**Raspberry Pi Zero quadcopter: product brief**

**Who and why**
- A university group writes its own autopilot code and tests it in flight.
- It needs a micro quadcopter whose only flight computer is a Raspberry Pi Zero 2 W. The group builds and repairs it itself.
- Volume: 5 a year. It must be cheap, since crashes are part of the work.

**Must fit**
- Computer: 65 × 30 mm, four 2.75 mm holes on 58 × 23 mm.
- The group's optical-flow and range module: 36 × 12 mm, two holes 29.6 mm apart, with a clear view straight down.
- The group's chargers: 11.1 V three-cell lithium packs.
- A later sensor of up to 15 g, bolted on above the computer.

**Flight**
- Under 250 g with that sensor, to stay in the lightest drone class.
- Hover for 0.08 h (4.8 min) on a charge, on a budget of 60 W, without the added sensor.
- Full lift at least 2 times the weight on a full pack, and 1.5 times at the end of a flight.
- The autopilot also needs motion rates and pack voltage.

**Handling**
- Ready to fly, it fits a case compartment of 280 × 250 × 140 mm.
- At least 35 mm free under the body, for rough ground.
- It survives landing on one foot with three times its weight.
- Drifting level into a flat wall, it must not strike a propeller.
- Dry use, indoors or in calm air, 5 to 35 °C.

**Service and safety**
- Memory card and computer sockets reachable without tools, propellers on.
- A prepared spare motor goes in without soldering.
- Motors stop if the computer hangs; power can be pulled by hand.

# The design

## What 250 g leaves to work with

I aim for 200 g bare and 215 g with the added sensor. That fixes the loads:

- Hover: 50 g of lift per rotor.
- Full throttle, at 2.5 times that: 125 g, or 1.23 N per rotor.
- Landing on one foot: 3 × 0.215 × 9.81 = 6.3 N.

Energy is 60 W × 0.08 h = 4.8 Wh. A 650 mAh pack holds 7.2 Wh, so a flight uses two thirds of it. A 450 mAh pack holds 5.0 Wh and would land empty.

## Choices that set the layout

| Choice | Taken | Alternative | Why it loses |
|---|---|---|---|
| Arms | Carbon tube 5 × 3 mm in a printed hub | One printed cross | For equal stiffness (2 against 100 GPa) its arms must be 13 mm thick and 25 g each, against 2.9 g. The craft would pass 280 g |
| Propeller | 58 mm, three blades | 76 mm | It needs less power, but hover torque grows with diameter to 3.7 × 76/58 = 4.8 mN m, above the small motor's 4 mN m rating. With any motor, its blades would reach 5 mm past the arm tips and strike a wall |
| Battery | On edge under the body | On top | It would cover the computer and take the added sensor's place |
| Battery | On edge | Lying flat | It saves 11 mm of leg, but at 31 mm wide it outgrows a tray as narrow as the hub |

The arms form a cross at 45°, with rotors on a 155 mm square. The nearest propeller disc then stays 43 mm from the corners round the computer, so a hand has room to reach for card and sockets.

## Arms that carry lift and landing

From hub face to rotor is 88 mm. Full lift bends the tube by 1.23 × 88³ / (3 × 100,000 × 26.7) = 0.1 mm. Landing acts 127 mm out: 6.3 × 127 / 10.7 = 75 MPa, low for pultruded carbon.

Each arm sits 17.6 mm deep in the hub. All carbon joints are epoxied in bores 0.1 mm over size, because a hard clamp could split a pultruded tube. The small screws at legs and rods only hold position while the epoxy sets.

## Keeping blades off a wall

Two 3 mm carbon rods run under the arms, each through two motor mounts. They keep each pair of mounts level, and their ends reach 18.7 mm past the propeller tips. On the other two sides the arm tips lead by about 4 mm. The propellers turn 20 mm above the arms, so there the protection ends at about 11° of lean.

## Rotors

Each propeller sits directly on a 1104 outrunner of 4000 rpm per volt.

| Per rotor | Needed | Available |
|---|---|---|
| Hover torque, 21,000 rpm | 3.7 mN m | 4 mN m rated |
| Full-throttle torque, 33,500 rpm | 9.5 mN m | 9.5 mN m peak |
| Full-throttle current | 9.5/2.39 + 0.3 idle at this speed = 4.3 A | 12 A controller channel |

At full throttle the motor needs 33,500/4000 + 4.3 × 0.63 = 11.1 V, which leaves 1.5 V of sag from a full pack. Two 1.5 × 4 × 2 mm bearings carry the shaft; a washer and clip under the lower one take the pull.

In hover a motor takes 8.1 W at the shaft, 2.0 W in copper and 1.3 W idling. Four take 46 W, which leaves 14 W for controller losses and electronics.

I estimate that the motor runs 45 K warm. On a 35 °C day its mount sees 80 °C, where PETG softens, so the mounts are ASA.

## A body around the strap

From the bottom up come battery, tray, hub, deck and computer. The strap passes over the hub in a channel under the deck, so the battery hangs from the hub and the tray only locates it.

The deck carries the speed controller on grommets, the regulator, and the inertial board on foam at the centre. The computer sits 13 mm above the deck, because the controller's capacitor reaches 11.1 mm. Two post frames hold it and rise 13.8 mm above its tallest part, with screws on 73 × 25 mm for the added sensor.

The flow module hangs from a shelf beyond the battery's end, its lens just below the tray's edge.

## Legs 81 mm to the arm

Hub, tray, pad and a 31 mm pack put the battery's underside at 42.6 mm. The doubled strap leaves 40.2 mm free. The legs stand near the arm tips for a wide base.

## Materials and processes at five a year

No mould pays at this number.

| Piece | Material | Process, and what it asks |
|---|---|---|
| Hub, deck, tray | PETG | Printed; flat faces on the bed, bores and pilot holes drilled |
| Post frames, legs | PETG | Printed lying, so that layers run along the length |
| Motor mounts | ASA | Printed solid on the motor's face, bores drilled parallel to it |
| Feet | TPU | Turned from bar; round, bored from one end |
| Battery pad, foam pad | EPDM rubber, foam | Cut from sheet |
| Regulator and inertial boards | FR4 | Etched, placed and reflowed |
| Arms, rods | Carbon | Bought cut to length |

Computer, four-channel controller, flow module, motors, propellers, pack, fuse, plugs and screws are bought.

## Wires

- An XT30 pair is the hand disconnect.
- A 25 A fuse sits in the pack's red lead, about 15 mm from the pack.
- Motor leads wind once round the arm and end in a three-pole plug, so a motor comes off unsoldered.
- The regulator gives the computer 5.1 V, 2 A. It runs down to 6.1 V, so the computer outlasts the rotors' lift.
- Throttle signals go straight from the computer to the controller, which stops the motors when they cease.
- The inertial board also reads pack voltage.
- Every lead soldered to the computer ends in a plug or socket, so the computer lifts off once they are pulled and its four screws are out.

## Order of assembly

1. Bond arms, mounts, rods and legs on a flat jig that holds the mounts level.
2. Screw on tray and deck; fit the boards.
3. Add post frames, flow module and computer; plug in from the sides.
4. Fit motors, check their rotation on a bench supply, then fit propellers.
5. Solder a fuse into each pack's red lead, cutting only that lead. Stick in the pad, strap in the battery and connect it.

A broken hub, arm, rod, mount or leg means cutting epoxy. Tray, deck, post frames, computer, motors and propellers unscrew. Whether the group can re-bond a cut frame true must be tried before release.

## Check against the brief

| Target | Verdict |
|---|---|
| Under 250 g with sensor | Open: 215 g is the aim, and solid prints and wires may bring it to some 235 g. What the larger motors add must fit into the last 15 g; to be weighed |
| Case 280 × 250 × 140 mm | Met: 250 × 221 × 122 mm |
| 0.08 h hover, 60 W, 11.1 V | Energy suffices at 60 W. Power is open: at 220 g without sensor the motors take 46 × 1.1^1.5 = 53 W, which leaves 7 W; to be reworked with the larger motor, then tested |
| Group's chargers | Met: three-cell pack, 11.1 V |
| Lift 2 and 1.5 times weight | Estimated 2.5 and 1.7 at 200 g, or 2.3 and 1.6 at 215 g with sensor. At 235 g it is 2.1 and 1.45 (1.7 × 200/235), a miss at the end of a flight that the larger motor must mend; to be tested |
| 35 mm underneath | Met: 40 mm |
| Three times the weight on one foot | At 250 g, 7.4 N. Straight down, the arm sees 7.4 × 127 / 10.7 = 88 MPa and the leg buckles at about 12 N (π² × 2000 × 16 / (2 × 81)²): both hold. Sideways the collar gives at 3 N, a miss to mend before the drop test |
| Level wall contact | Met; lost past about 11° of lean on two sides |
| 5 to 35 °C | Mount material chosen for 80 °C; motor heat to be tested |
| Computer and flow module fit | Fit met: holes on 58 × 23 and 29.6 mm, posts 66 mm apart for the 65 mm board. View straight down is clear only once the pack's leads are tied back; the tie isn't in the model yet |
| Added sensor, 15 g | Met: four screws above the computer |
| Motion rates, pack voltage | Met: inertial board |
| Card and sockets | Met for USB and video, on the open side. The card's end lies 5 mm deep between posts 18 mm apart, and the camera socket's latch has only 0.6 mm to the post on each side; both to be tested by hand |
| Motor without soldering | Met: one plug, two screws |
| Stop and disconnect | Disconnect met; signal-loss stop to be tested, also with the autopilot program frozen |
| Low cost | Not costed; parts and crash spares to be priced before release |

Weak spots that stay open:

- A leg's glued collar turns on its arm at about 3 N sideways at the foot (50 mm² × 2 MPa × 2.5 mm / 81 mm). A skidding landing can break it, so the collar must become longer and the shank stronger to match.
- At 200 g the motors have 8% torque margin in hover, almost none with the added sensor (3.7 × 215/200 = 3.98 mN m against 4), and none at full throttle. A heavier craft would hover above their rating: 235 g takes 3.7 × 235/200 = 4.35 mN m. A larger motor must be chosen, rated for the hover at the full 250 g (3.7 × 250/200 = 4.6 mN m) and able to lift 1.5 times that weight at the landing voltage; its own grams count against the 250. It has to be picked by a maker's torque, resistance and mass; hover power, mount heat and the fuse's rating must then be worked out again.
- The balance plug and the pack's leads, with the fuse, hang within about 10 mm of the lens's axis and must be tied back.
- Without a fuse, a wire crushed in a crash could short the battery and start a fire. The one in the red lead is rated 25 A, because full throttle takes 4 × 4.3 = 17.2 A. Nothing else cuts the battery in the air. The first 15 mm of lead and the balance lead bypass the fuse, so a crashed pack must still be checked for crushed wires.

I have yet to put the larger motor, the longer leg collars with stronger shanks, and the tie for the pack's leads into the model below. They hold up the release.

design.py (build123d, millimetres) builds the pieces and their assembly, and ends with product, the parts list, where each made piece names the folder of its shop programs. Its other words: bodies: what moves as one, the first standing still; joins: how the copies of a body hold; joints: a tree, each at 0 in the pose drawn; cables: drawn only; order: each copy with the way it comes from, and how far; show: about six seconds of the product at work; yearly: how many are made in a year; spec: the ratings, loads, sizes and flows of such a product; drives: what moves each axis; balances: it walks, flies, swims or balances. Part 1 of 2:

FILE: design.py
"""Raspberry Pi Zero quadcopter: a printed body on four carbon arms, with four direct-drive rotors."""

import math

from build123d import *


# Airframe
ARM_Z = 81  # height of the arms' axes
ARM_D, ARM_BORE, ARM_L = 5, 3, 150
ARM_ROOT = 4  # from the centre to an arm's inner end
ARM_ANGLES = (135, 45, -45, -135)
ROD_D, ROD_L, ROD_DROP = 3, 250, 4.7
ROTOR_SPACING = 155
ROTOR_R = ROTOR_SPACING / 2 / math.cos(math.radians(45))
ROTOR_HANDS = (1, -1, 1, -1)  # 1 turns anticlockwise from above
ROTOR_ANGLES = (60, -13, 245, 166)
BORE_PLAY = 0.1  # room for the epoxy round tube and rod in their drilled bores
FIT = 0.3  # between printed pieces
LEAD_IN = 0.4
WALL = 1.6

# Screws
CSK_D, CSK_HEAD, CSK_PILOT, CSK_CLEAR = 2.5, 5, 2.1, 2.8  # countersunk thread-forming screws
CSK_SHORT, CSK_LONG, CSK_PROUD = 10, 20, 0.6
PAN_D, PAN_HEAD, PAN_HEAD_H, PAN_PILOT = 2.2, 4.2, 1.8, 1.8  # pan-head thread-forming screws
PAN_SHORT, PAN_LONG = 6, 8
M2, M2_PITCH, M2_PILOT, M2_CLEAR = 2, 0.4, 1.7, 2.2
BUTTON_HEAD, BUTTON_HEAD_H, BUTTON_KEY = 3.5, 1.3, 1.3
M2_PAN_HEAD, M2_PAN_HEAD_H = 3.5, 1.3  # JIS B 1111
PROP_SCREW_L, MOTOR_SCREW_L, CLAMP_SCREW_L = 8, 12, 6
M2_WASHER_D, M2_WASHER_T = 4.5, 0.3  # ISO 7092, captive on the motor screws; 15 MPa on the mount at 0.07 N m
CLAMP_BITE = 0.04  # a clamp screw's tip in the carbon

# Body
BODY_L, BODY_W, SIDE_W = 80, 32, 30.6
POST = 7
POST_X, POST_Y = (BODY_L - POST) / 2, (BODY_W - POST) / 2
POST_H, POST_BAR_T = 44.5, 3
CORE_L = BODY_L - 2 * POST - 2 * FIT  # hub and deck, between the post frames
HUB_H, HUB_AXIS = 10, 4
HUB_Z = ARM_Z - HUB_AXIS
SOCKET_W, SOCKET_H = 8, 8
HUB_BOSS_D, DECK_SCREW_X = 6, 21.5
TRAY_SCREWS = [(-28.5, 3), (28.5, 3)]  # to one side, so that the hub fits one way only
DECK_PINS, DECK_PIN_D, DECK_PIN_H = [(-24, 12), (24, 12)], 3, 2.4
DECK_T = 3
DECK_Z = HUB_Z + HUB_H
DECK_TOP = DECK_Z + DECK_T
BOSS_D = 5  # under the boards
TRAY_H, TRAY_T = 11, 2.4
TRAY_RIB_X, TRAY_RIB_W, TRAY_STOP_H, TRAY_STOP_T, TRAY_LEAD_IN = 20, 5, 7, 2.4, 1.2  # ribs and stops round the battery
POCKET_L, POCKET_W = 63, 23  # for a pack up to 62 x 22
SHELF_L, SHELF_W, SHELF_T, SHELF_NOTCH = 13, 35, 4, (7, 5)
TAB_L, TAB_W = 7, 6
TAB_T = 4.6  # for two diameters of thread

# Motor mount, leg and foot
MOUNT_D, MOUNT_UP, MOUNT_DOWN = 16, 5.5, 2.5
COLLAR_D, COLLAR_L = 7.6, 18
SLEEVE_D, SLEEVE_L, ROD_ANGLE = 5.6, 16, 45
MOTOR_SCREW_ANGLE = 105  # between arm and rod, which cover the motor's other two holes
SEAT_W, SEAT_DROP = 5.4, 4  # pad under the motor screws' washers
HEAD_ROOM, SLEEVE_SPINE = 4.8, 2  # a notch in each side of the sleeve lets a washer pass the rod
SHAFT_ROOM_D, SHAFT_ROOM_H = 4.5, 1.2
CLAMP_AT, CLAMP_BOSS_W, CLAMP_BOSS_L = 2.8, 4.2, 5.8
LEG_R = 149
LEG_RING_D = 9
LEG_BOSS_W, LEG_BOSS_H = 4, 6.5
LEG_W, LEG_CHAMFER = 4, 1
LEG_ROOT_W, LEG_ROOT_ZS = 6, (-3, -9)  # under the collar
LEG_BAR_W, LEG_BAR_H, LEG_EYE_D = 8, 4.5, 1.6
LEG_PEG_L = 6.5
FOOT_D, FOOT_TOP_D, FOOT_SOLE_D, FOOT_H, FOOT_WAIST_Z = 8.6, 7.8, 6.6, 11, 3
FOOT_BORE, FOOT_BORE_L = 4.2, 7  # it stretches over the peg's corners

# Motor: a 1104 outrunner with four M2 on a circle of 9
BELL_D, BELL_Z, RING_H, MOTOR_H = 14, 3, 6, 11.5
MOTOR_PCD, BASE_T, BASE_LOBE = 9, 2, 3.4
TUBE_D, TUBE_SHOULDER_D, TUBE_BORE = 5, 6, 3.2
STATOR_D, STATOR_H, STATOR_Z, TEETH = 11, 4, 3.9, 9  # the coils lie 0.8 or more from the screws' tips above and below
YOKE_D, TOOTH_W, SHOE_T, SLOT_GAP = 6.2, 1, 0.5, 0.9
COIL_IN, COIL_OUT, COIL_END = 3.2, 4.8, 0.8
RING_T, AIR_GAP, MAGNETS, MAGNET_ARC = 0.5, 0.15, 12, 24
CAP_T, CAP_SPIGOT, CAP_BOSS_D, CAP_WINDOW = 2.3, 0.5, 2.3, (4.3, 3)
SHAFT_D, SHAFT_STUD = 1.5, 4.5
BEARING_D, BEARING_H, BEARING_RACE = 4, 2, 2.4  # 681X as two plain rings
BEARING_ZS = (0.6, STATOR_Z + STATOR_H - BEARING_H)
WASHER_T, CLIP_D, CLIP_T, GROOVE_D, SHAFT_TAIL = 0.2, 2.8, 0.3, 1.1, 0.4
LEAD_ANGLE, LEAD_SLEEVE_R, LEAD_SLEEVE_Z = 45, (4.2, 11), 1.7
MOTOR_Z = ARM_Z + MOUNT_UP

# Propeller: radius, width in plan and blade angle of each section
PROP_HUB_D, PROP_HUB_H, PROP_PCD, PROP_SPARE_PCD, BLADES = 13, 6, 9, 5, 3
PROP_RECESS, PROP_LAND_D = (10, 5, 0.4), 5  # waisted by the lands under the screws' heads
BLADE_ROWS = [(5, 7.6, 30), (9, 9.6, 27), (13, 10.7, 26), (17, 11.1, 25), (21, 10.8, 23), (25, 10, 20), (29, 8.6, 18)]
PROP_D, TIP_W, TIP_BULGE, TIP_R = 57.6, 8.2, 0.4, 1.8
BLADE_Z, BLADE_T_ROOT, BLADE_T_TIP, BLADE_EDGE, BLADE_CAMBER = 3.4, 1.3, 0.6, 0.15, 0.04

# Computer: Raspberry Pi Zero 2 W; its parts as x, y, length, width, height
PI_L, PI_W, PI_T, PI_R = 65, 30, 1.4, 3
PI_HOLES, PI_HOLE_D = (58, 23), 2.75
PI_Z = 103
PITCH, PI_HEADER_Y, PI_PINS, PI_PAD_D, PI_PIN_HOLE = 2.54, 11.5, 20, 1.8, 1
PI_SOLDERED = (2, 3, 4, 5, 6, 8, 9, 10, 14, 17, 29, 31, 33, 37)
PI_PROCESSOR, PI_SHIELD = (-5.1, -0.7, 15, 15, 1.1), (11.3, -0.8, 12, 12, 1.6)
PI_CARD_SOCKET, PI_HDMI = (-25.3, 2.2, 11.4, 12, 1.4), (-20.1, -11.6, 11.2, 7.8, 3.3)
PI_USB, PI_USB_XS = (0, -13, 7.5, 5.6, 2.6), (8.9, 21.5)
PI_CAMERA, PI_LATCH = (30.6, 0, 3.2, 16.2, 1.2), (32.7, 0, 1, 16.8, 1.2)
PI_CHIPS = [(20.4, -6.8, 3.8, 3.8, 1.8), (23, -1.2, 3, 3, 0.9), (24.6, 2.6, 2.6, 2.4, 1.2), (19.9, 3.8, 1.2, 2, 0.6), (19.6, 0.6, 2.4, 1, 0.5),
            (20.6, 8.2, 1.8, 1.4, 0.6), (-10.7, -11.6, 1.6, 3, 1), (14.8, 7.3, 1, 1.2, 0.5), (-28.3, -5.8, 1.8, 1.4, 0.5)]
PI_PASSIVES = [(-17.4, 1.3, 2, 3, 0.7), (22.6, 5.2, 2, 1.2, 0.9), (27, -1.8, 1.2, 2, 0.9), (24.8, -7.2, 1.2, 3, 1), (18.7, -2.4, 0.8, 3, 0.7),
               (20.5, -2.4, 0.8, 3, 0.7), (25.4, -2.2, 0.6, 2, 0.5), (27, -7.6, 1.8, 0.8, 0.7), (14.9, -12.2, 0.8, 2, 0.7), (13, 6, 2, 0.8, 0.5),
               (15.7, 6, 2, 0.8, 0.5), (3.6, -11, 2, 1, 0.6), (2.2, -12.4, 1, 1.2, 0.5), (-18.2, -6, 3.2, 1, 0.5), (-17.7, 5, 0.6, 1.4, 0.4),
               (27, -4.6, 0.8, 1.8, 0.5), (26.3, 6.8, 0.6, 1.6, 0.4), (-6.2, -9.5, 1.2, 0.6, 0.4)]
SHELL_T = 0.25
CARD, CARD_X = (15, 11, 0.8), -27.5  # microSD

# Speed controller: four channels, holes on 16 x 16
ESC_X, ESC_L, ESC_W, ESC_T, ESC_HOLES = 21.5, 22, 24, 1.2, 16
ESC_BOSS_H, GROMMET_D, GROMMET_NECK, GROMMET_LIP = 1.6, 4.5, 3, 1.2  # the lips as squeezed by a fifth
ESC_Z = DECK_TOP + ESC_BOSS_H + GROMMET_LIP
ESC_PHASE_X, ESC_PHASE_PITCH, ESC_PHASE_PAD = 9.8, 1.9, (2.2, 1.4)
ESC_POWER_X, ESC_POWER_Y, ESC_POWER_PAD, SOLDER_H = 2.2, -9.8, (3.2, 4), 0.8
ESC_FET, ESC_FET_PITCH, ESC_CHIP, ESC_CHIP_PITCH = (3, 3, 0.8), (4, 3.6), (3, 3, 0.8), (4.4, 7)
CAPACITOR_D, CAPACITOR_L, CAPACITOR_Y, CAPACITOR_WIRE = 6.3, 11, -5, 0.5

# Regulator and inertial boards
REG_AT, REG_L, REG_W, REG_T, REG_BOSS_H = (-21.5, 2), 20, 26, 1.2, 2.4
REG_HOLES, REG_RESTS, BOARD_HOLE_D, BOARD_R = [(-1.3, -9.6), (6.8, 10)], [(-7, 6)], 2.4, 1.5
REG_INPUTS, REG_INPUT_HOLE, REG_SOCKET_X = [(-8.5, -10.6), (-5, -11.3)], 1, 5.7
REG_Z = DECK_TOP + REG_BOSS_H
IMU_L, IMU_W, IMU_T, IMU_SOCKET_AT = 16, 26, 1, (1.5, 12.2)
FOAM_T, FOAM_SEAT = 2, 0.6
IMU_Z = DECK_TOP - FOAM_SEAT + FOAM_T

# Board plugs as pitch, socket's width beyond its pins, depth, height, and the plug's length outside
JST_SH, JST_PH, PLUG_WALL = (1, 3, 4.25, 2.9, 2), (2, 3.9, 7.6, 4.8, 2), 0.5
SIGNAL_POLES, IMU_POLES, SUPPLY_POLES, FLOW_POLES = 6, 7, 2, 4
FLOW_COUPLING_AT = (-32.5, -1, 96)  # between the computer and the regulator, behind the post frame's window
GRIP = 0.04  # by which a plug or card spreads its socket

# Optical-flow and range module under the shelf
FLOW_X, FLOW_L, FLOW_W, FLOW_T, FLOW_BOSS_H = -48.5, 12, 36, 1, 4.4
FLOW_HOLES = [(3.3, -14.8), (3.3, 14.8)]
FLOW_PADS = [(-4.8, 15), (-3.2, 15), (-1.6, 15), (0, 15)]
FLOW_LENS, FLOW_RANGER, FLOW_CHIP = (0, -3, 6, 6, 2.5), (-2, 7, 2.4, 4.4, 1), (0, 3, 4, 4, 0.9)
FLOW_Z = HUB_Z - SHELF_T - FLOW_BOSS_H - FLOW_T

# Battery, its plugs and its strap
BATTERY_L, BATTERY_W, BATTERY_H, BATTERY_R = 58, 20, 31, 2
PAD_L, PAD_W, PAD_T = 62, 16, 1  # it covers the heads of the tray screws
BATTERY_Z = HUB_Z - TRAY_T - PAD_T - BATTERY_H
XT30_AT, XT30_W, XT30_T, XT30_L, XT30_NOSE, XT30_POLES, XT30_PIN, XT30_CUP = (36, 0, 59), 10.2, 5.2, 8, 5, 5, 2, 2
XT30_GROOVE, XT30_GROOVES, XT30_GROOVE_PITCH = (0.3, 0.4, 7), 3, 0.9  # finger grip
XH_AT, XH_SIZE, XH_PITCH, XH_POLES = (-37, 6, 48.5), (5.7, 7.5, 12.3), 2.5, 4
XH_RIB = 0.7  # the plug's two keys
FUSE_AT, FUSE_L, FUSE_W = (-40, 5.5, XT30_AT[2] + XT30_POLES / 2), 10, 3.8  # in the pack's red lead, over its sleeve
STRAP_W, STRAP_T, STRAP_ROOM = 20, 1.2, 0.5
BUCKLE_BAR, BUCKLE_W, BUCKLE_TOP, BUCKLE_LOW = 2.5, 27, (-17, 63.2), (-14.4, 54.4)

# Motor plugs: 2.54 pin header and socket strip, each as place, axis and the way that its flat side faces
PLUG_POLES, STRIP_H, STRIP_T, PIN_W, PIN_OUT, PIN_TAIL = 3, 8.5, 2.5, 0.64, 6, 3
MOTOR_PLUGS = [((-45, 38.5, 86.5), (-0.25, 1, 0), (0, 0, 1)), ((33.5, 43, 80), (0.1, 1, 0.3), (0, 0, 1)),
               ((38, -43.5, 76), (0.4, -1, 0.2), (0, 0, 1)), ((-50, -37.5, 74), (-1, -0.75, 0.3), (-0.6, 0.8, 0.3))]

# Wire diameters, over the insulation
LEAD_WIRE, PHASE_WIRE, POWER_WIRE, FEED_WIRE, BALANCE_WIRE, SENSOR_WIRE, TINNED_END = 0.9, 1.2, 2.3, 1.5, 1, 1.4, 1
SIGNAL_WIRE = 0.8  # 30 AWG; a JST SH contact takes 0.4 to 0.8

ON_BASE = (Align.CENTER, Align.CENTER, Align.MIN)
UNDER_TOP = (Align.CENTER, Align.CENTER, Align.MAX)
FROM_LEFT = (Align.MIN, Align.CENTER)
POST_PLACES = [(sx * POST_X, sy * POST_Y) for sx in (-1, 1) for sy in (-1, 1)]
PI_PLACES = [(sx * PI_HOLES[0] / 2, sy * PI_HOLES[1] / 2) for sx in (-1, 1) for sy in (-1, 1)]
ESC_PLACES = [(ESC_X + sx * ESC_HOLES / 2, sy * ESC_HOLES / 2) for sx in (-1, 1) for sy in (-1, 1)]
REG_PLACES = [(REG_AT[0] + x, REG_AT[1] + y) for x, y in REG_HOLES]
FLOW_PLACES = [(FLOW_X + x, y) for x, y in FLOW_HOLES]
DECK_SCREWS = [(-DECK_SCREW_X, 0), (DECK_SCREW_X, 0)]
CSK_SEAT = CSK_HEAD - 2 * CSK_PROUD  # countersink under a head that stands proud
CSK_DEPTH = CSK_SHORT + 1
TAB_TOP = PI_Z - HUB_Z
TAB_HOLE_X = PI_HOLES[0] / 2 - POST_X


def polar(r, angle, z=0):
    return Vector(r * math.cos(math.radians(angle)), r * math.sin(math.radians(angle)), z)


def row(count, pitch):
    return [(k - (count - 1) / 2) * pitch for k in range(count)]


def pi_pin(number):
    """Place of a header pin on the computer."""
    return row(PI_PINS, PITCH)[(number - 1) // 2], PI_HEADER_Y + PITCH / 2 * (-1 if number % 2 else 1)


def rod_clamp(hand):
    """Plane on the rod's axis in a motor mount, facing along the clamp screw."""
    return Plane(polar(-CLAMP_AT, hand * ROD_ANGLE, -ROD_DROP), x_dir=(0, 0, 1), z_dir=polar(1, hand * (ROD_ANGLE + 90)))


# Printed pieces

def make_hub():
    with BuildPart() as hub:
        with BuildSketch(mode=Mode.PRIVATE) as core:
            Rectangle(CORE_L, SIDE_W)
        with BuildSketch():
            add(core.sketch)
            Rectangle(BODY_L - 2 * (POST_BAR_T + FIT), BODY_W - 2 * (POST + FIT))  # tongues that locate the post frames
            Rectangle(CORE_L - 2 * WALL, SIDE_W - 2 * WALL, mode=Mode.SUBTRACT)
            with Locations(*DECK_SCREWS, *TRAY_SCREWS):
                Circle(HUB_BOSS_D / 2)
            with Locations(*DECK_PINS):
                Circle(BOSS_D / 2)
        extrude(amount=HUB_H)
        with BuildSketch():
            for angle in ARM_ANGLES[:2]:
                Rectangle(CORE_L, SOCKET_W, rotation=angle)
            Rectangle(CORE_L, WALL)  # spine
            with GridLocations(0, SIDE_W, 1, 2):
                Rectangle(SIDE_W / math.sqrt(2), SIDE_W / math.sqrt(2), rotation=45)  # solid between the sockets, under the strap
            add(core.sketch, mode=Mode.INTERSECT)
        extrude(amount=SOCKET_H)
        with Locations((0, 0, SOCKET_H)):
            Box(STRAP_W + 2 * STRAP_ROOM, BODY_W, HUB_H, align=ON_BASE, mode=Mode.SUBTRACT)  # channel for the strap
        with Locations(*[Plane(polar(ARM_ROOT, a, HUB_AXIS), z_dir=polar(1, a)) for a in ARM_ANGLES]):
            Cylinder((ARM_D + BORE_PLAY) / 2, BODY_W, align=ON_BASE, mode=Mode.SUBTRACT)
        with Locations(*[(x, y, HUB_H) for x, y in DECK_PINS]):
            Cylinder(DECK_PIN_D / 2, DECK_PIN_H, align=ON_BASE)
        chamfer(hub.edges().group_by(Axis.Z)[-1], LEAD_IN)
        with Locations(*[(x, y, HUB_H) for x, y in DECK_SCREWS]):
            Hole(CSK_PILOT / 2, CSK_DEPTH - DECK_T)
        with Locations(*[(x, y, 0) for x, y in TRAY_SCREWS]):
            Cylinder(CSK_PILOT / 2, CSK_DEPTH - TRAY_T, align=ON_BASE, mode=Mode.SUBTRACT)
    return hub.part


def make_deck():
    with BuildPart() as deck:
        Box(CORE_L, BODY_W, DECK_T, align=ON_BASE)
        chamfer(deck.edges().group_by(Axis.Z)[-1].filter_by(Axis.X), LEAD_IN)
        with BuildSketch(Plane.XY.offset(DECK_T)):
            Rectangle(IMU_L + 2 * FIT, IMU_W + 2 * FIT)  # seat of the foam pad
        extrude(amount=-FOAM_SEAT, mode=Mode.SUBTRACT)
        with Locations(*[(x, y, DECK_T) for x, y in ESC_PLACES]):
            Cylinder(BOSS_D / 2, ESC_BOSS_H, align=ON_BASE)
        with Locations(*[(REG_AT[0] + x, REG_AT[1] + y, DECK_T) for x, y in REG_HOLES + REG_RESTS]):
            Cylinder(BOSS_D / 2, REG_BOSS_H, align=ON_BASE)
        with Locations(*ESC_PLACES, *REG_PLACES):
            Hole(PAN_PILOT / 2)
        with Locations(*[(x, y, DECK_T) for x, y in DECK_SCREWS]):
            CounterSinkHole(CSK_CLEAR / 2, CSK_HEAD / 2, counter_sink_angle=90)
        with Locations(*DECK_PINS):
            Hole((DECK_PIN_D + FIT) / 2)
    return deck.part


def make_battery_tray():
    """Open underneath; its top face lies on z = 0."""
    with BuildPart() as tray:
        Box(BODY_L, SIDE_W, TRAY_T, align=UNDER_TOP)
        with BuildSketch():
            with Locations((-(BODY_L + SHELF_L) / 2, 0)):
                Rectangle(SHELF_L, SHELF_W)
            with Locations((-BODY_L / 2 - SHELF_L, SHELF_W / 2)):
                Rectangle(*SHELF_NOTCH, align=(Align.MIN, Align.MAX), mode=Mode.SUBTRACT)  # way for the sensor's wires
        extrude(amount=-SHELF_T)
        with BuildSketch():
            Rectangle(BODY_L, SIDE_W)
            Rectangle(BODY_L - 2 * WALL, SIDE_W - 2 * WALL, mode=Mode.SUBTRACT)
            with GridLocations(2 * TRAY_RIB_X, 0, 2, 1):
                Rectangle(TRAY_RIB_W, SIDE_W)  # ribs that keep the battery upright
            Rectangle(POCKET_L, POCKET_W, mode=Mode.SUBTRACT)
            with Locations(*POST_PLACES):
                Rectangle(POST, POST)
        extrude(amount=-TRAY_H)
        with GridLocations(POCKET_L + TRAY_STOP_T, 0, 2, 1):
            Box(TRAY_STOP_T, SIDE_W, TRAY_STOP_H, align=UNDER_TOP)  # end stops, from wall to wall
        rib_edges = tray.edges().filter_by(Axis.X).group_by(Axis.Z)[0].filter_by(lambda e: math.isclose(abs(e.center().Y), POCKET_W / 2))
        stop_edges = tray.edges().filter_by(Axis.Y).filter_by_position(Axis.Z, -TRAY_H, -TRAY_STOP_H).filter_by(lambda e: math.isclose(abs(e.center().X), POCKET_L / 2))
        chamfer(rib_edges + stop_edges, TRAY_LEAD_IN)
        with Locations(*[(x, y, 0) for x, y in FLOW_PLACES]):
            Cylinder(BOSS_D / 2, SHELF_T + FLOW_BOSS_H, align=UNDER_TOP)
            Hole(PAN_PILOT / 2)
        with Locations(*[Pos(x, y, -TRAY_H) * Rot(180, 0, 0) for x, y in POST_PLACES]):
            CounterSinkHole(CSK_CLEAR / 2, CSK_SEAT / 2, counter_sink_angle=90)
        with Locations(*[Pos(x, y, -TRAY_T) * Rot(180, 0, 0) for x, y in TRAY_SCREWS]):
            CounterSinkHole(CSK_CLEAR / 2, CSK_HEAD / 2, TRAY_T, counter_sink_angle=90)
    return tray.part


def make_post_frame():
    """Two posts on two cross bars, with the tabs that carry the computer toward -x. The top screws are for add-ons."""
    with BuildPart() as frame:
        with GridLocations(0, 2 * POST_Y, 1, 2):
            Box(POST, POST, POST_H, align=ON_BASE)
        with Locations(((POST - POST_BAR_T) / 2, 0)):
            Box(POST_BAR_T, 2 * POST_Y, HUB_H, align=ON_BASE)
        with Locations(((POST - POST_BAR_T) / 2, 0, TAB_TOP)):
            Box(POST_BAR_T, 2 * POST_Y, POST_BAR_T, align=UNDER_TOP)  # wires and plugs pass between the two bars
        with Locations((-(POST + TAB_L) / 2, 0, TAB_TOP)), GridLocations(0, 2 * POST_Y - POST + TAB_W, 1, 2):
            Box(TAB_L, TAB_W, TAB_T, align=UNDER_TOP)
        chamfer(frame.edges().filter_by(Axis.Z).group_by(Axis.X)[0], 1)
        with Locations((TAB_HOLE_X, 0, TAB_TOP)), GridLocations(0, PI_HOLES[1], 1, 2):
            Hole(PAN_PILOT / 2, TAB_T)
        for end in (Pos(0, 0, POST_H), Rot(180, 0, 0)):
            with Locations(end), GridLocations(0, 2 * POST_Y, 1, 2):
                Hole(CSK_PILOT / 2, CSK_DEPTH)
        with Locations((0, 0, POST_H)), GridLocations(0, 2 * POST_Y, 1, 2):
            CounterSinkHole(CSK_PILOT / 2, CSK_SEAT / 2, CSK_DEPTH, counter_sink_angle=90)
    return frame.part


def make_left_motor_mount():
    """The arm runs outward along x through the origin; the cross rod passes under it."""
    arm = Plane.YZ
    rod = Plane((0, 0, -ROD_DROP), x_dir=(0, 0, 1), z_dir=polar(1, ROD_ANGLE))
    with BuildPart() as mount:
        with Locations((0, 0, MOUNT_UP)):
            Cylinder(MOUNT_D / 2, MOUNT_UP + MOUNT_DOWN, align=UNDER_TOP)
        with Locations(arm):
            Cylinder(COLLAR_D / 2, COLLAR_L)
        with Locations(rod):
            Cylinder(SLEEVE_D / 2, SLEEVE_L)
        with BuildSketch(rod_clamp(1)):
            with Locations((-CLAMP_BOSS_W / 2, 0)):
                Rectangle(CLAMP_BOSS_W / 2 + ROD_DROP, CLAMP_BOSS_W, align=FROM_LEFT)
        extrude(amount=CLAMP_BOSS_L)
        with BuildSketch():
            SlotCenterToCenter(MOTOR_PCD, SEAT_W, rotation=MOTOR_SCREW_ANGLE)
        extrude(amount=-SEAT_DROP)
        with BuildSketch(Plane.XY.offset(-SEAT_DROP)):
            with PolarLocations(0, 2, ROD_ANGLE), Locations((polar(MOTOR_PCD / 2, MOTOR_SCREW_ANGLE - ROD_ANGLE).X, SLEEVE_SPINE / 2)):
                Rectangle(HEAD_ROOM, SLEEVE_D, align=(Align.CENTER, Align.MIN))
        extrude(amount=-SLEEVE_D, mode=Mode.SUBTRACT)
        with Locations(arm):
            Hole((ARM_D + BORE_PLAY) / 2)
        with Locations(rod):
            Hole((ROD_D + BORE_PLAY) / 2)
        with Locations(rod_clamp(1)):
            Cylinder(M2_PILOT / 2, CLAMP_BOSS_L, align=ON_BASE, mode=Mode.SUBTRACT)
        with PolarLocations(MOTOR_PCD / 2, 2, MOTOR_SCREW_ANGLE):
            Hole(M2_CLEAR / 2)
        with Locations((0, 0, MOUNT_UP)):
            Hole(SHAFT_ROOM_D / 2, SHAFT_ROOM_H)
        for mouth, bore in ((arm, (COLLAR_L, ARM_D)), (rod, (SLEEVE_L, ROD_D))):
            length, d = bore
            with Locations(mouth), Locations(Pos(0, 0, length / 2), Rot(180, 0, 0) * Pos(0, 0, length / 2)):
                Cone((d + BORE_PLAY) / 2, (d + BORE_PLAY) / 2 + LEAD_IN, LEAD_IN, align=UNDER_TOP, mode=Mode.SUBTRACT)
    return mount.part


def make_right_motor_mount():
    with BuildPart() as mount:
        add(make_left_motor_mount())
        mirror(about=Plane.XZ, mode=Mode.REPLACE)
    return mount.part


def make_leg():
    """The arm runs along x through the origin; collar, shank and cross bar are of one thickness."""
    bar_z = FOOT_H + LEG_BAR_H / 2 - ARM_Z
    with BuildPart() as leg:
        with BuildSketch(Plane.XY.offset(FOOT_H - LEG_PEG_L - ARM_Z)) as shank:
            Rectangle(LEG_W, LEG_W)
            chamfer(shank.vertices(), LEG_CHAMFER)
        extrude(amount=ARM_Z - FOOT_H + LEG_PEG_L)
        for z, width in zip(LEG_ROOT_ZS, (LEG_ROOT_W, LEG_W)):
            with BuildSketch(Plane.XY.offset(z)) as section:
                Rectangle(LEG_W, width)
                chamfer(section.vertices(), LEG_CHAMFER)
        loft(ruled=True)  # the shank flares into the collar
        with BuildSketch(Plane.YZ):
            Circle(LEG_RING_D / 2)
            Rectangle(LEG_BOSS_W, LEG_BOSS_H, align=(Align.CENTER, Align.MIN))
            with Locations((0, bar_z)):
                Rectangle(LEG_BAR_W, LEG_BAR_H)
        extrude(amount=LEG_W / 2, both=True)
        with Locations(Plane.YZ.offset(LEG_W / 2), -Plane.YZ.offset(-LEG_W / 2)):
            CounterSinkHole((ARM_D + BORE_PLAY) / 2, (ARM_D + BORE_PLAY) / 2 + LEAD_IN, counter_sink_angle=90)
        with Locations(Plane.YZ), Locations((0, bar_z)):
            Hole(LEG_EYE_D / 2)
        with Locations((0, 0, LEG_BOSS_H)):
            Hole(M2_PILOT / 2, LEG_BOSS_H)
    return leg.part


# Turned pieces

def make_foot():
    widest = (FOOT_D / 2, FOOT_WAIST_Z)
    with BuildPart() as foot:
        with BuildSketch(Plane.XZ):
            with BuildLine():
                Polyline((FOOT_TOP_D / 2, FOOT_H), (0, FOOT_H), (0, 0), (FOOT_SOLE_D / 2, 0))
                TangentArc(widest, (FOOT_SOLE_D / 2, 0), tangent=(0, -1))
                TangentArc(widest, (FOOT_TOP_D / 2, FOOT_H), tangent=(0, 1))
            make_face()
        revolve(axis=Axis.Z)
        with Locations((0, 0, FOOT_H)):
            Hole(FOOT_BORE / 2, FOOT_BORE_L)
    return foot.part


# Pieces cut from sheet, and the bare boards

def make_battery_pad():
    with BuildPart() as pad:
        with BuildSketch():
            RectangleRounded(PAD_L, PAD_W, BOARD_R)
        extrude(amount=PAD_T)
    return pad.part


def make_foam_pad():
    with BuildPart() as pad:
        with BuildSketch():
            RectangleRounded(IMU_L, IMU_W, BOARD_R)
        extrude(amount=FOAM_T)
    return pad.part


def make_inertial_board():
    with BuildPart() as board:
        with BuildSketch():
            RectangleRounded(IMU_L, IMU_W, BOARD_R)
        extrude(amount=IMU_T)
    return board.part


def make_regulator_board():
    with BuildPart() as board:
        with BuildSketch():
            RectangleRounded(REG_L, REG_W, BOARD_R)
        extrude(amount=REG_T)
        with Locations(*REG_HOLES):
            Hole(BOARD_HOLE_D / 2)
    return board.part


# Carbon stock, bought cut to length

def make_arm():
    with BuildPart() as arm:
        with BuildSketch(Plane.YZ):
            Circle(ARM_D / 2)
            Circle(ARM_BORE / 2, mode=Mode.SUBTRACT)
        extrude(amount=ARM_L)
        chamfer(arm.edges().filter_by(GeomType.CIRCLE).group_by(SortBy.RADIUS)[-1], 0.3)
    return arm.part


def make_cross_rod():
    with BuildPart() as rod:
        with BuildSketch(Plane.YZ):
            Circle(ROD_D / 2)
        extrude(amount=ROD_L / 2, both=True)
        chamfer(rod.edges().filter_by(GeomType.CIRCLE), 0.2)
    return rod.part


# The motor's parts; its mounting face lies on z = 0

def make_motor_base():
    with BuildPart() as base:
        with BuildSketch():
            for angle in (0, 90):
                SlotCenterToCenter(MOTOR_PCD, BASE_LOBE, rotation=angle)
            Circle(TUBE_SHOULDER_D / 2)
            with PolarLocations(MOTOR_PCD / 2, 4):
                Circle(M2 / 2, mode=Mode.SUBTRACT)
        extrude(amount=BASE_T)
        Cylinder(TUBE_SHOULDER_D / 2, STATOR_Z, align=ON_BASE)
        Cylinder(TUBE_D / 2, STATOR_Z + STATOR_H, align=ON_BASE)
        Hole(TUBE_BORE / 2)
        Cylinder(BEARING_D / 2, BEARING_ZS[0] + BEARING_H, align=ON_BASE, mode=Mode.SUBTRACT)
        with Locations((0, 0, STATOR_Z + STATOR_H)):
            Hole(BEARING_D / 2, BEARING_H)
    return base.part


def make_motor_stator():
    with BuildPart() as stator:
        with BuildSketch(Plane.XY.offset(STATOR_Z)):
            Circle(STATOR_D / 2)
            Circle(STATOR_D / 2 - SHOE_T, mode=Mode.SUBTRACT)
            with PolarLocations(STATOR_D / 2, TEETH, 180 / TEETH):
                Rectangle(3 * SHOE_T, SLOT_GAP, mode=Mode.SUBTRACT)
            with PolarLocations(0, TEETH):
                Rectangle((STATOR_D - SHOE_T) / 2, TOOTH_W, align=FROM_LEFT)
            Circle(YOKE_D / 2)
            Circle(TUBE_D / 2, mode=Mode.SUBTRACT)
        extrude(amount=STATOR_H)
    return stator.part


def make_motor_winding():
    """Nine coils that fill their slots, wider toward the shoes."""
    middle = STATOR_Z + STATOR_H / 2
    with BuildPart() as coil:
        for r in (COIL_IN, COIL_OUT):
            with BuildSketch(Plane.YZ.offset(r)):
                with Locations((0, middle)):
                    RectangleRounded(1.8 * r * math.tan(math.pi / TEETH), STATOR_H + 2 * COIL_END, COIL_END)
        loft()
        with Locations((0, 0, middle)):
            Box(STATOR_D, TOOTH_W, STATOR_H, mode=Mode.SUBTRACT)
        Cylinder(STATOR_D / 2 - SHOE_T, MOTOR_H, align=ON_BASE, mode=Mode.INTERSECT)
    with BuildPart() as winding:
        with PolarLocations(0, TEETH):
            add(coil.part)
    return winding.part


def make_motor_lead_sleeve():
    with BuildPart() as sleeve:
        with BuildSketch(Plane(polar(LEAD_SLEEVE_R[0], LEAD_ANGLE, LEAD_SLEEVE_Z), x_dir=polar(1, LEAD_ANGLE + 90), z_dir=polar(1, LEAD_ANGLE))):
            SlotOverall(3 * LEAD_WIRE + 0.8, LEAD_WIRE + 0.8)
            SlotOverall(3 * LEAD_WIRE + 0.2, LEAD_WIRE + 0.2, mode=Mode.SUBTRACT)
        extrude(amount=LEAD_SLEEVE_R[1] - LEAD_SLEEVE_R[0])
    return sleeve.part


def make_motor_flux_ring():
    with BuildPart() as ring:
        with BuildSketch(Plane.XY.offset(BELL_Z)):
            Circle(BELL_D / 2)
            Circle(BELL_D / 2 - RING_T, mode=Mode.SUBTRACT)
        extrude(amount=RING_H)
        chamfer(ring.edges().filter_by(GeomType.CIRCLE).group_by(SortBy.RADIUS)[-1], 0.15)
    return ring.part


def make_motor_magnet():
    with BuildPart() as magnet:
        with BuildSketch(Plane.XZ):
            with Locations((STATOR_D / 2 + AIR_GAP, STATOR_Z + STATOR_H / 2)):
                Rectangle((BELL_D - STATOR_D) / 2 - RING_T - AIR_GAP, STATOR_H, align=FROM_LEFT)
        revolve(axis=Axis.Z, revolution_arc=MAGNET_ARC)
    return magnet.part


def make_motor_cap():
    seam, inside = BELL_Z + RING_H, BELL_D / 2 - RING_T
    with BuildPart() as cap:
        with BuildSketch(Plane.XZ):
            Polygon((SHAFT_D / 2, MOTOR_H), (SHAFT_D / 2, STATOR_Z + STATOR_H), (CAP_BOSS_D / 2, STATOR_Z + STATOR_H), (CAP_BOSS_D / 2, MOTOR_H - CAP_T),
                    (inside - RING_T, MOTOR_H - CAP_T), (inside - RING_T, seam - CAP_SPIGOT), (inside, seam - CAP_SPIGOT), (inside, seam),
                    (BELL_D / 2, seam), (BELL_D / 2, MOTOR_H), align=None)
        revolve(axis=Axis.Z)
        chamfer(cap.edges().group_by(Axis.Z)[-1].sort_by(SortBy.RADIUS)[-1], 0.5)
        with Locations((0, 0, MOTOR_H)):
            with PolarLocations(PROP_PCD / 2, 2):
                Hole(M2 / 2, CAP_T)
            for angle in (60, 120):
                with PolarLocations(CAP_WINDOW[0], 2, angle):
                    Hole(CAP_WINDOW[1] / 2, CAP_T)  # cooling windows
    return cap.part


def make_motor_shaft():
    with BuildPart() as shaft:
        with Locations((0, 0, -SHAFT_TAIL)):
            Cylinder(SHAFT_D / 2, SHAFT_TAIL + MOTOR_H + SHAFT_STUD, align=ON_BASE)
        chamfer(shaft.edges().filter_by(GeomType.CIRCLE), 0.15)
        with BuildSketch(Plane.XY.offset(BEARING_ZS[0] - WASHER_T)):
            Circle(SHAFT_D)
            Circle(GROOVE_D / 2, mode=Mode.SUBTRACT)
        extrude(amount=-CLIP_T, mode=Mode.SUBTRACT)
    return shaft.part


def make_ring(outside, inside, height):
    with BuildPart() as ring:
        Cylinder(outside / 2, height, align=ON_BASE)
        Hole(inside / 2)
    return ring.part


def make_motor_bearing_outer():
    return make_ring(BEARING_D, BEARING_RACE + 0.1, BEARING_H)


def make_motor_bearing_inner():
    return make_ring(BEARING_RACE, SHAFT_D, BEARING_H)


def make_motor_washer():
    return make_ring(BEARING_RACE - 0.1, SHAFT_D, WASHER_T)


def make_motor_clip():
    with BuildPart() as clip:
        with BuildSketch():
            Circle(CLIP_D / 2)
            Circle(GROOVE_D / 2, mode=Mode.SUBTRACT)
            Rectangle(CLIP_D, 0.8 * GROOVE_D, align=FROM_LEFT, mode=Mode.SUBTRACT)
        extrude(amount=CLIP_T)
    return clip.part


# Propellers

def make_anticlockwise_propeller():
    """The first blade points along x, its high leading edge toward +y."""
    root, tip = BLADE_ROWS[0][0], BLADE_ROWS[-1][0]
    with BuildPart() as blade:
        for r, width, angle in BLADE_ROWS:
            chord = width / math.cos(math.radians(angle))
            thick = BLADE_T_ROOT + (BLADE_T_TIP - BLADE_T_ROOT) * (r - root) / (tip - root)
            crown = BLADE_CAMBER * chord
            with BuildSketch(Plane((r, 0, BLADE_Z), x_dir=(0, math.cos(math.radians(angle)), math.sin(math.radians(angle))), z_dir=(1, 0, 0))):
                with BuildLine():
                    nose, over, under = (chord / 2, -crown), (-chord / 2, BLADE_EDGE - crown), (-chord / 2, -crown)
                    Spline(nose, (0.42 * chord, 0.35 * thick - 0.7 * crown), (0.15 * chord, thick / 2), (-0.2 * chord, 0.35 * thick - 0.15 * crown), over)
                    Line(over, under)
                    Spline(under, (-0.2 * chord, -0.35 * thick - 0.15 * crown), (0.15 * chord, -thick / 2), (0.42 * chord, -0.3 * thick - 0.7 * crown), nose)
                make_face()
        loft()
        with BuildSketch() as plan:
            corner = PROP_D / 2 - TIP_BULGE
            with BuildLine():
                Polyline((corner, TIP_W / 2), (0, PROP_HUB_D), (0, -PROP_HUB_D), (corner, -TIP_W / 2))
                ThreePointArc((corner, -TIP_W / 2), (PROP_D / 2, 0), (corner, TIP_W / 2))
            make_face()
            fillet(plan.vertices().group_by(Axis.X)[-1], TIP_R)
        extrude(amount=2 * PROP_HUB_H, both=True, mode=Mode.INTERSECT)  # blunt tip with round corners
    with BuildPart() as propeller:
        Cylinder(PROP_HUB_D / 2, PROP_HUB_H, align=ON_BASE)
        fillet(propeller.edges().group_by(Axis.Z)[-1], 0.5)
        with PolarLocations(0, BLADES):
            add(blade.part)
        with BuildSketch(Plane.XY.offset(PROP_HUB_H)):
            SlotOverall(*PROP_RECESS[:2], rotation=90)
            with PolarLocations(PROP_PCD / 2, 2):
                Circle(PROP_LAND_D / 2, mode=Mode.SUBTRACT)
        extrude(amount=-PROP_RECESS[2], mode=Mode.SUBTRACT)
        Hole(SHAFT_D / 2)
        with Locations((-PROP_PCD / 2, 0), (PROP_PCD / 2, 0), (0, -PROP_SPARE_PCD / 2), (0, PROP_SPARE_PCD / 2)):
            Hole(M2_CLEAR / 2)
    return propeller.part


def make_clockwise_propeller():
    with BuildPart() as propeller:
        add(make_anticlockwise_propeller())
        mirror(about=Plane.XZ, mode=Mode.REPLACE)
    return propeller.part


# The computer's parts; the board's underside lies on z = 0

def make_blocks(blocks, z, align=ON_BASE):
    """Chips and small parts that stand on, or hang from, a board's face."""
    with BuildPart() as parts:
        for x, y, length, width, height in blocks:
            with Locations((x, y, z)):
                Box(length, width, height, align=align)
    return parts.part


def make_computer_board():
    with BuildPart() as board:
        with BuildSketch():
            RectangleRounded(PI_L, PI_W, PI_R)
            with Locations(*PI_PLACES):
                Circle(PI_HOLE_D / 2, mode=Mode.SUBTRACT)
            with Locations((0, PI_HEADER_Y)), GridLocations(PITCH, PITCH, PI_PINS, 2):
                Circle(PI_PAD_D / 2, mode=Mode.SUBTRACT)
        extrude(amount=PI_T)
    return board.part


def make_computer_header_pads():
    with BuildPart() as pads:
        with BuildSketch():
            with Locations((0, PI_HEADER_Y)), GridLocations(PITCH, PITCH, PI_PINS, 2):
                Circle(PI_PAD_D / 2)
                Circle(PI_PIN_HOLE / 2, mode=Mode.SUBTRACT)
        extrude(amount=PI_T)
    return pads.part


def make_computer_solder():
    with BuildPart() as solder:
        with Locations(*[(*pi_pin(n), PI_T) for n in PI_SOLDERED]):
            Cone(PI_PAD_D / 2 - 0.1, 0.3, 0.5, align=ON_BASE)
    return solder.part


def make_computer_processor():
    return make_blocks([PI_PROCESSOR], PI_T)


def make_computer_chips():
    return make_blocks([*PI_CHIPS, PI_LATCH], PI_T)


def make_computer_passives():
    return make_blocks(PI_PASSIVES, PI_T)


def make_computer_radio_shield():
    with BuildPart() as shield:
        add(make_blocks([PI_SHIELD], PI_T))
        fillet(shield.edges().filter_by(Axis.Z), 0.5)
        chamfer(shield.edges().group_by(Axis.Z)[-1], 0.2)
    return shield.part


def make_computer_camera_socket():
    x, y, length, width, height = PI_CAMERA
    return make_blocks([PI_CAMERA, (x - length / 2, y, length / 2, 0.7 * width, height / 2)], PI_T)


def make_computer_card_socket():
    x, y, length, width, height = PI_CARD_SOCKET
    with BuildPart() as socket:
        add(make_blocks([PI_CARD_SOCKET], PI_T))
        with Locations((CARD_X, y, PI_T + height / 2)):
            Box(CARD[0], CARD[1] - GRIP, CARD[2], mode=Mode.SUBTRACT)
        with Locations((x - length / 2, y, PI_T + height)):
            Box(0.25 * length, 0.8 * width, height, mode=Mode.SUBTRACT)  # finger notch
        with Locations((x + 0.35 * length, y - 0.35 * width, PI_T + height)):
            Box(0.16 * length, 0.16 * width, height, mode=Mode.SUBTRACT)  # window over the card switch
    return socket.part


def make_port(x, y, length, width, height):
    """A sheet-metal socket with a tongue, its mouth toward -y."""
    front = Plane((x, y - width / 2, PI_T + height / 2), x_dir=(1, 0, 0), z_dir=(0, -1, 0))
    with BuildPart() as port:
        with BuildSketch(front) as mouth:
            Rectangle(length, height)
            chamfer(mouth.vertices().group_by(Axis.Y)[0], height / 3)
        extrude(amount=-width)
        with BuildSketch(front):
            offset(mouth.sketch_local, -SHELL_T)
            Rectangle(0.65 * length, height / 4, mode=Mode.SUBTRACT)
        extrude(amount=-0.75 * width, mode=Mode.SUBTRACT)
        with Locations((x, y - 0.1 * width, PI_T + height)), GridLocations(0.6 * length, 0, 2, 1):
            Box(0.1 * length, 0.3 * width, 3 * SHELL_T, mode=Mode.SUBTRACT)  # latch windows
    return port.part


def make_computer_video_socket():
    return make_port(*PI_HDMI)


def make_computer_usb_socket():
    return make_port(*PI_USB)


def make_memory_card():
    with BuildPart() as card:
        Box(*CARD)
        fillet(card.edges().filter_by(Axis.Z), 0.8)
    return card.part


# The speed controller's parts; the board's underside lies on z = 0

def make_speed_controller_board():
    with BuildPart() as board:
        with BuildSketch():
            RectangleRounded(ESC_L, ESC_W, BOARD_R)
            with GridLocations(ESC_HOLES, ESC_HOLES, 2, 2):
                Circle(GROMMET_NECK / 2, mode=Mode.SUBTRACT)
        extrude(amount=ESC_T)
    return board.part


def make_speed_controller_transistors():
    """Twelve half bridges, three to a motor."""
    return make_blocks([(x, y, *ESC_FET) for x in row(4, ESC_FET_PITCH[0]) for y in row(3, ESC_FET_PITCH[1])], ESC_T)


def make_speed_controller_chips():
    """A controller and a gate driver for each motor."""
    return make_blocks([(x, y, *ESC_CHIP) for x in row(4, ESC_CHIP_PITCH[0]) for y in row(2, ESC_CHIP_PITCH[1])], 0, UNDER_TOP)


def make_speed_controller_pads():
    phases = [(x, y, *ESC_PHASE_PAD, SOLDER_H) for x in row(2, 2 * ESC_PHASE_X) for y in row(6, ESC_PHASE_PITCH)]
    return make_blocks(phases + [(x, ESC_POWER_Y, *ESC_POWER_PAD, SOLDER_H) for x in row(2, 2 * ESC_POWER_X)], ESC_T)


def make_grommet():
    with BuildPart() as grommet:
        Cylinder(GROMMET_D / 2, 2 * GROMMET_LIP + ESC_T, align=ON_BASE)
        chamfer(grommet.edges().filter_by(GeomType.CIRCLE), 0.3)
        with BuildSketch(Plane.XY.offset(GROMMET_LIP)):
            Circle(GROMMET_D)
            Circle(GROMMET_NECK / 2, mode=Mode.SUBTRACT)
        extrude(amount=ESC_T, mode=Mode.SUBTRACT)
        Hole(PAN_D / 2)
    return grommet.part


def make_capacitor():
    """It lies on the transistors, its two legs bent down into the solder on the battery pads."""
    axis_z, pad_y, pad_z = ESC_T + ESC_FET[2] + CAPACITOR_D / 2, ESC_POWER_Y + ESC_POWER_PAD[1] / 4, ESC_T + SOLDER_H
    with BuildPart() as capacitor:
        with BuildSketch(Plane((0, CAPACITOR_Y, axis_z), z_dir=(0, 1, 0))):
            Circle(CAPACITOR_D / 2)
        extrude(amount=CAPACITOR_L)
        fillet(capacitor.edges().filter_by(GeomType.CIRCLE), 0.5)
        for x in row(2, ESC_POWER_PAD[0]):
            with BuildLine():
                FilletPolyline((x, pad_y, pad_z), (x, pad_y, axis_z), (x, CAPACITOR_Y + 1, axis_z), radius=1)
            with BuildSketch(Plane((x, pad_y, pad_z))):
                Circle(CAPACITOR_WIRE / 2)
            sweep()
            with Locations((x, pad_y, pad_z)):
                Cone(2 * CAPACITOR_WIRE, CAPACITOR_WIRE / 4, 2 * CAPACITOR_WIRE, align=ON_BASE)  # solder fillet
    return capacitor.part


# Keyed board plugs; the socket stands on z = 0 with its mouth on y = 0, facing +y. Contacts and solder tails are left out

def plug_size(series, poles):
    pitch, extra, depth, height, _ = series
    return (poles - 1) * pitch + extra - 2 * PLUG_WALL, depth - 1.5, height - 2 * PLUG_WALL


def make_board_plug(series, poles, grip=GRIP):
    width, inside, height = plug_size(series, poles)
    with BuildPart() as plug:
        with Locations((0, (series[4] - inside) / 2, PLUG_WALL)):
            Box(width + grip, inside + series[4], height, align=ON_BASE)
        with Locations((width / 4, -inside / 2, PLUG_WALL + height)):
            Box(series[0] / 2, inside, PLUG_WALL, align=ON_BASE)  # key
    return plug.part


def make_board_socket(series, poles):
    with BuildPart() as socket:
        with Locations((0, -series[2] / 2)):
            Box(plug_size(series, poles)[0] + 2 * PLUG_WALL, series[2], series[3], align=ON_BASE)
        add(make_board_plug(series, poles, 0), mode=Mode.SUBTRACT)
    return socket.part


# Optical-flow and range module; the board's underside lies on z = 0

def make_flow_sensor_board():
    with BuildPart() as board:
        with BuildSketch():
            RectangleRounded(FLOW_L, FLOW_W, BOARD_R)
            with Locations(*FLOW_HOLES):
                Circle(BOARD_HOLE_D / 2, mode=Mode.SUBTRACT)
        extrude(amount=FLOW_T)
    return board.part


def make_flow_sensor_optics():
    with BuildPart() as optics:
        add(make_blocks([FLOW_LENS, FLOW_RANGER], 0, UNDER_TOP))
        add(make_blocks([FLOW_CHIP], FLOW_T))
        with Locations((*FLOW_LENS[:2], -FLOW_LENS[4])):
            Cone(1.5, 0.6, 1, align=ON_BASE, mode=Mode.SUBTRACT)  # aperture
    return optics.part


# Battery, plugs and strap

def make_battery():
    with BuildPart() as battery:
        Box(BATTERY_L, BATTERY_W, BATTERY_H, align=ON_BASE)
        fillet(battery.edges(), BATTERY_R)
    return battery.part


def make_xt30_half(side):
    """One half of an XT30 pair along y, poles above each other: -1 has the shroud, 1 the keyed nose."""
    with BuildPart() as half:
        with BuildSketch(Plane.XZ) as outline:
            Rectangle(XT30_T, XT30_W)
            fillet(outline.vertices().group_by(Axis.Y)[0], 0.4 * XT30_T)
            fillet(outline.vertices().group_by(Axis.Y)[-1], 0.5)
        extrude(amount=-side * XT30_L)
        with BuildSketch(Plane.XZ):
            with GridLocations(0, XT30_POLES, 1, 2):
                Circle(XT30_PIN / 2 + 0.2)  # solder cups
        extrude(amount=-side * (XT30_L + XT30_CUP))
        with BuildSketch(Plane.XZ):
            offset(outline.sketch_local, side * GRIP / 4 - 0.6)
        extrude(amount=XT30_NOSE, mode=Mode.ADD if side > 0 else Mode.SUBTRACT)
        with Locations((0, side * (XT30_L + XT30_NOSE) / 2)), GridLocations(XT30_T - XT30_GROOVE[0], XT30_GROOVE_PITCH, 2, XT30_GROOVES):
            Box(*XT30_GROOVE, mode=Mode.SUBTRACT)
    return half.part


def make_fuse():
    with BuildPart() as fuse:
        Box(FUSE_W, FUSE_L, FUSE_W)
        fillet(fuse.edges().filter_by(Axis.Y), 0.6)
    return fuse.part


def make_balance_plug():
    with BuildPart() as plug:
        Box(*XH_SIZE)
        with Locations(*[(XH_SIZE[0] / 2, 0, z) for z in row(2, (XH_POLES - 1) * XH_PITCH)]):
            Box(2 * XH_RIB, XH_SIZE[1], XH_RIB)
        with Locations((0, XH_SIZE[1] / 2)), Locations(*[(0, 0, z) for z in row(XH_POLES, XH_PITCH)]):
            Box(1, XH_SIZE[1], 1, mode=Mode.SUBTRACT)
    return plug.part

def strap_line(out):
    """Corners of the strap's way round hub, tray and battery, at a distance from them."""
    side, battery = SIDE_W / 2 + out, BATTERY_W / 2 + out
    top, low = HUB_Z + SOCKET_H + out, BATTERY_Z - out
    return [(-side, HUB_Z - TRAY_H + 2), (-side, top), (side, top), (side, HUB_Z - TRAY_H - out / 2), (battery - BATTERY_R / 4, low), (BATTERY_R / 4 - battery, low)]


def make_battery_strap():
    with BuildPart() as strap:
        with BuildSketch(Plane.YZ):
            with BuildLine() as way:
                FilletPolyline(BUCKLE_TOP, *strap_line(STRAP_T / 2), BUCKLE_LOW, radius=STRAP_T / 2 + 0.05)
                offset(amount=STRAP_T / 2)
            make_face()
            with Locations(BUCKLE_TOP, BUCKLE_LOW):
                Circle(BUCKLE_BAR / 2 + STRAP_T)
                Circle(BUCKLE_BAR / 2, mode=Mode.SUBTRACT)
        extrude(amount=STRAP_W / 2, both=True)
    return strap.part


def make_strap_hook_tab():
    """The end that is turned back through the buckle and pressed onto the strap."""
    start = Vector(*strap_line(STRAP_T / 2)[-1])
    along = (Vector(*BUCKLE_LOW) - start).normalized()
    out = Vector(-along.Y, along.X) * STRAP_T
    floor = BATTERY_Z - 1.5 * STRAP_T
    corner = start + out + along * ((floor - (start + out).Y) / along.Y)
    with BuildPart() as tab:
        with BuildSketch(Plane.YZ):
            with BuildLine():
                FilletPolyline(Vector(*BUCKLE_LOW) + out - along * (BUCKLE_BAR + 0.6), corner, (BATTERY_W / 2 - BATTERY_R, floor), radius=1.5 * STRAP_T + 0.05)
                offset(amount=STRAP_T / 2)
            make_face()
        extrude(amount=STRAP_W / 2, both=True)
    return tab.part


def make_strap_buckle():
    top, low = Vector(0, *BUCKLE_TOP), Vector(0, *BUCKLE_LOW)
    face = Plane((top + low) / 2, x_dir=(1, 0, 0), z_dir=Vector(1, 0, 0).cross(top - low))
    with BuildPart() as buckle:
        with BuildSketch(face):
            RectangleRounded(BUCKLE_W, (top - low).length + BUCKLE_BAR, 3)
            RectangleRounded(STRAP_W + 2 * STRAP_ROOM, (top - low).length - BUCKLE_BAR, 0.4, mode=Mode.SUBTRACT)
            Rectangle(STRAP_W, BUCKLE_W, mode=Mode.SUBTRACT)
        extrude(amount=BUCKLE_BAR / 2 + 0.1, both=True)
        with BuildSketch(Plane.YZ):
            with Locations(BUCKLE_TOP, BUCKLE_LOW):
                Circle(BUCKLE_BAR / 2 - 0.02)
        extrude(amount=STRAP_W / 2 + STRAP_ROOM / 2, both=True)
    return buckle.part


# Motor plugs, along z from the socket strip's foot; housing and brass contacts are one solid

def make_motor_socket():
    with BuildPart() as socket:
        Box(STRIP_T, PLUG_POLES * PITCH, STRIP_H, align=ON_BASE)
        with GridLocations(0, PITCH, 1, PLUG_POLES):
            Box(PIN_W, PIN_W, PIN_TAIL, align=UNDER_TOP)
        with Locations((0, 0, STRIP_H)), GridLocations(0, PITCH, 1, PLUG_POLES):
            Box(PIN_W - GRIP, PIN_W - GRIP, PIN_OUT + 0.5, align=UNDER_TOP, mode=Mode.SUBTRACT)
    return socket.part


def make_motor_plug():
    with BuildPart() as plug:
        with BuildSketch(Plane.XY.offset(STRIP_H)):
            Rectangle(PITCH, PLUG_POLES * PITCH)
            with GridLocations(PITCH, PITCH, 2, PLUG_POLES - 1):
                Rectangle(PITCH / 4, PITCH / 4, rotation=45, mode=Mode.SUBTRACT)
        extrude(amount=PITCH)
        with Locations((0, 0, STRIP_H - PIN_OUT)), GridLocations(0, PITCH, 1, PLUG_POLES):
            Box(PIN_W, PIN_W, PIN_OUT + PITCH + PIN_TAIL, align=ON_BASE)
    return plug.part


# Screws

def cross_recess(across, top):
    with BuildPart() as recess:
        with Locations((0, 0, top)):
            for angle in (0, 90):
                Box(across, across / 4, across / 2, rotation=(0, 0, angle), align=UNDER_TOP)
            Cone(across / 6, across / 2, across / 2, align=UNDER_TOP, mode=Mode.INTERSECT)
    return recess.part


def make_countersunk_screw(length):
    with BuildPart() as screw:
        with BuildSketch(Plane.XZ):
            Polygon((0, 0), (0, -length), (0.1, -length), (CSK_D / 2, 3 - length), (CSK_D / 2, (CSK_D - CSK_HEAD) / 2), (CSK_HEAD / 2, 0), align=None)
        revolve(axis=Axis.Z)
        add(cross_recess(0.55 * CSK_HEAD, 0), mode=Mode.SUBTRACT)
    return screw.part


def make_pan_screw(length):
    with BuildPart() as screw:
        Cylinder(PAN_HEAD / 2, PAN_HEAD_H, align=ON_BASE)
        fillet(screw.edges().group_by(Axis.Z)[-1], PAN_HEAD_H / 2)
        with BuildSketch(Plane.XZ):
            Polygon((0, 0), (0, -length), (0.2, -length), (PAN_D / 2, 0.8 * PAN_D - length), (PAN_D / 2, 0), align=None)
        revolve(axis=Axis.Z)
        add(cross_recess(0.55 * PAN_HEAD, PAN_HEAD_H), mode=Mode.SUBTRACT)
    return screw.part


def make_propeller_screw():
    with BuildPart() as screw:
        Cylinder(BUTTON_HEAD / 2, BUTTON_HEAD_H, align=ON_BASE)
        fillet(screw.edges().group_by(Axis.Z)[-1], 0.8)
        Cylinder(M2 / 2, PROP_SCREW_L, align=UNDER_TOP)
        chamfer(screw.edges().group_by(Axis.Z)[0], 0.25)
        with BuildSketch(Plane.XY.offset(BUTTON_HEAD_H)):
            RegularPolygon(BUTTON_KEY / 2, 6, major_radius=False)
        extrude(amount=-0.7 * BUTTON_HEAD_H, mode=Mode.SUBTRACT)
    return screw.part


def make_m2_pan_screw(length, washer=0):
    """A captive washer of that thickness lies under the head, and bears on z = 0."""
    with BuildPart() as screw:
        Cylinder(M2_PAN_HEAD / 2, washer + M2_PAN_HEAD_H, align=ON_BASE)
        fillet(screw.edges().group_by(Axis.Z)[-1], M2_PAN_HEAD_H / 2)
        if washer:
            Cylinder(M2_WASHER_D / 2, washer, align=ON_BASE)
        Cylinder(M2 / 2, length - washer, align=UNDER_TOP)
        chamfer(screw.edges().group_by(Axis.Z)[0], 0.25)
        add(cross_recess(0.55 * M2_PAN_HEAD, washer + M2_PAN_HEAD_H), mode=Mode.SUBTRACT)
    return screw.part


# Places

FLIP = Rot(180, 0, 0)
ARMS = [Pos(0, 0, ARM_Z) * Rot(0, 0, angle) for angle in ARM_ANGLES]
MOUNTS = [arm * Pos(ROTOR_R, 0, 0) for arm in ARMS]
LEGS = [arm * Pos(LEG_R, 0, 0) for arm in ARMS]
MOTORS = [mount * Pos(0, 0, MOUNT_UP) * Rot(0, 0, MOTOR_SCREW_ANGLE if hand > 0 else 270 - MOTOR_SCREW_ANGLE) for mount, hand in zip(MOUNTS, ROTOR_HANDS)]
ROTORS = [Pos(polar(ROTOR_R, arm, MOTOR_Z)) * Rot(0, 0, angle) for arm, angle in zip(ARM_ANGLES, ROTOR_ANGLES)]
PLUGS = [Plane(at, x_dir=Vector(axis).cross(Vector(face).cross(Vector(axis))), z_dir=axis).location for at, axis, face in MOTOR_PLUGS]
COMPUTER = Pos(0, 0, PI_Z)
ESC = Pos(ESC_X, 0, ESC_Z)
REGULATOR = Pos(*REG_AT, REG_Z)
FLOW = Pos(FLOW_X, 0, FLOW_Z)
SIGNAL_PORT = ESC * Pos(0, ESC_W / 2, ESC_T)
IMU_PORT = Pos(*IMU_SOCKET_AT, IMU_Z + IMU_T)
FLOW_PORT = Pos(FLOW_COUPLING_AT) * Rot(0, 0, 90)
SUPPLY_PORT = REGULATOR * Pos(REG_SOCKET_X, -REG_W / 2, REG_T) * Rot(0, 0, 180)

# Wiring. A terminal is a point and the way in which the wire leaves it.

RED, YELLOW, BLACK = "#b8281e silicone", "#c8b028 silicone", "black silicone"
DOWN, UP = Vector(0, 0, -1), Vector(0, 0, 1)

# Motor leads, wound once round their arm: along it, across it and above its axis
LEAD_PATHS = [[(92, 1.5, 6.8), (85.5, -2, 6), (80.5, 1.5, 5.2), (79, 6, 0.5), (80, 1, -5.2), (81, -5.5, -2), (77.5, -6.5, 4)],
              [(91, -0.5, 7), (84, 4, 4.8), (80, 5.2, -1.5), (77.5, 0, -5.2), (75, -5.5, 0), (72, 0, 5.6), (68.5, 7.5, 6)],
              [(93, -0.5, 7), (87.5, -5, 3), (84, -3.5, -4), (81, 3, -4.5), (79, 8.5, 1), (75.5, 6, 6.5), (72.5, -1, 6.2), (72, -6, 3)],
              [(92.5, 0, 7), (88, 6.5, 5), (86, 8, -1), (85, 2, -5.4), (82, -5, -5)]]
LEAD_ENDS = [(-0.25, 1, 0), (1, 0.1, 0.4), (0.8, 0, 0.6), (-0.6, -1, 0)]
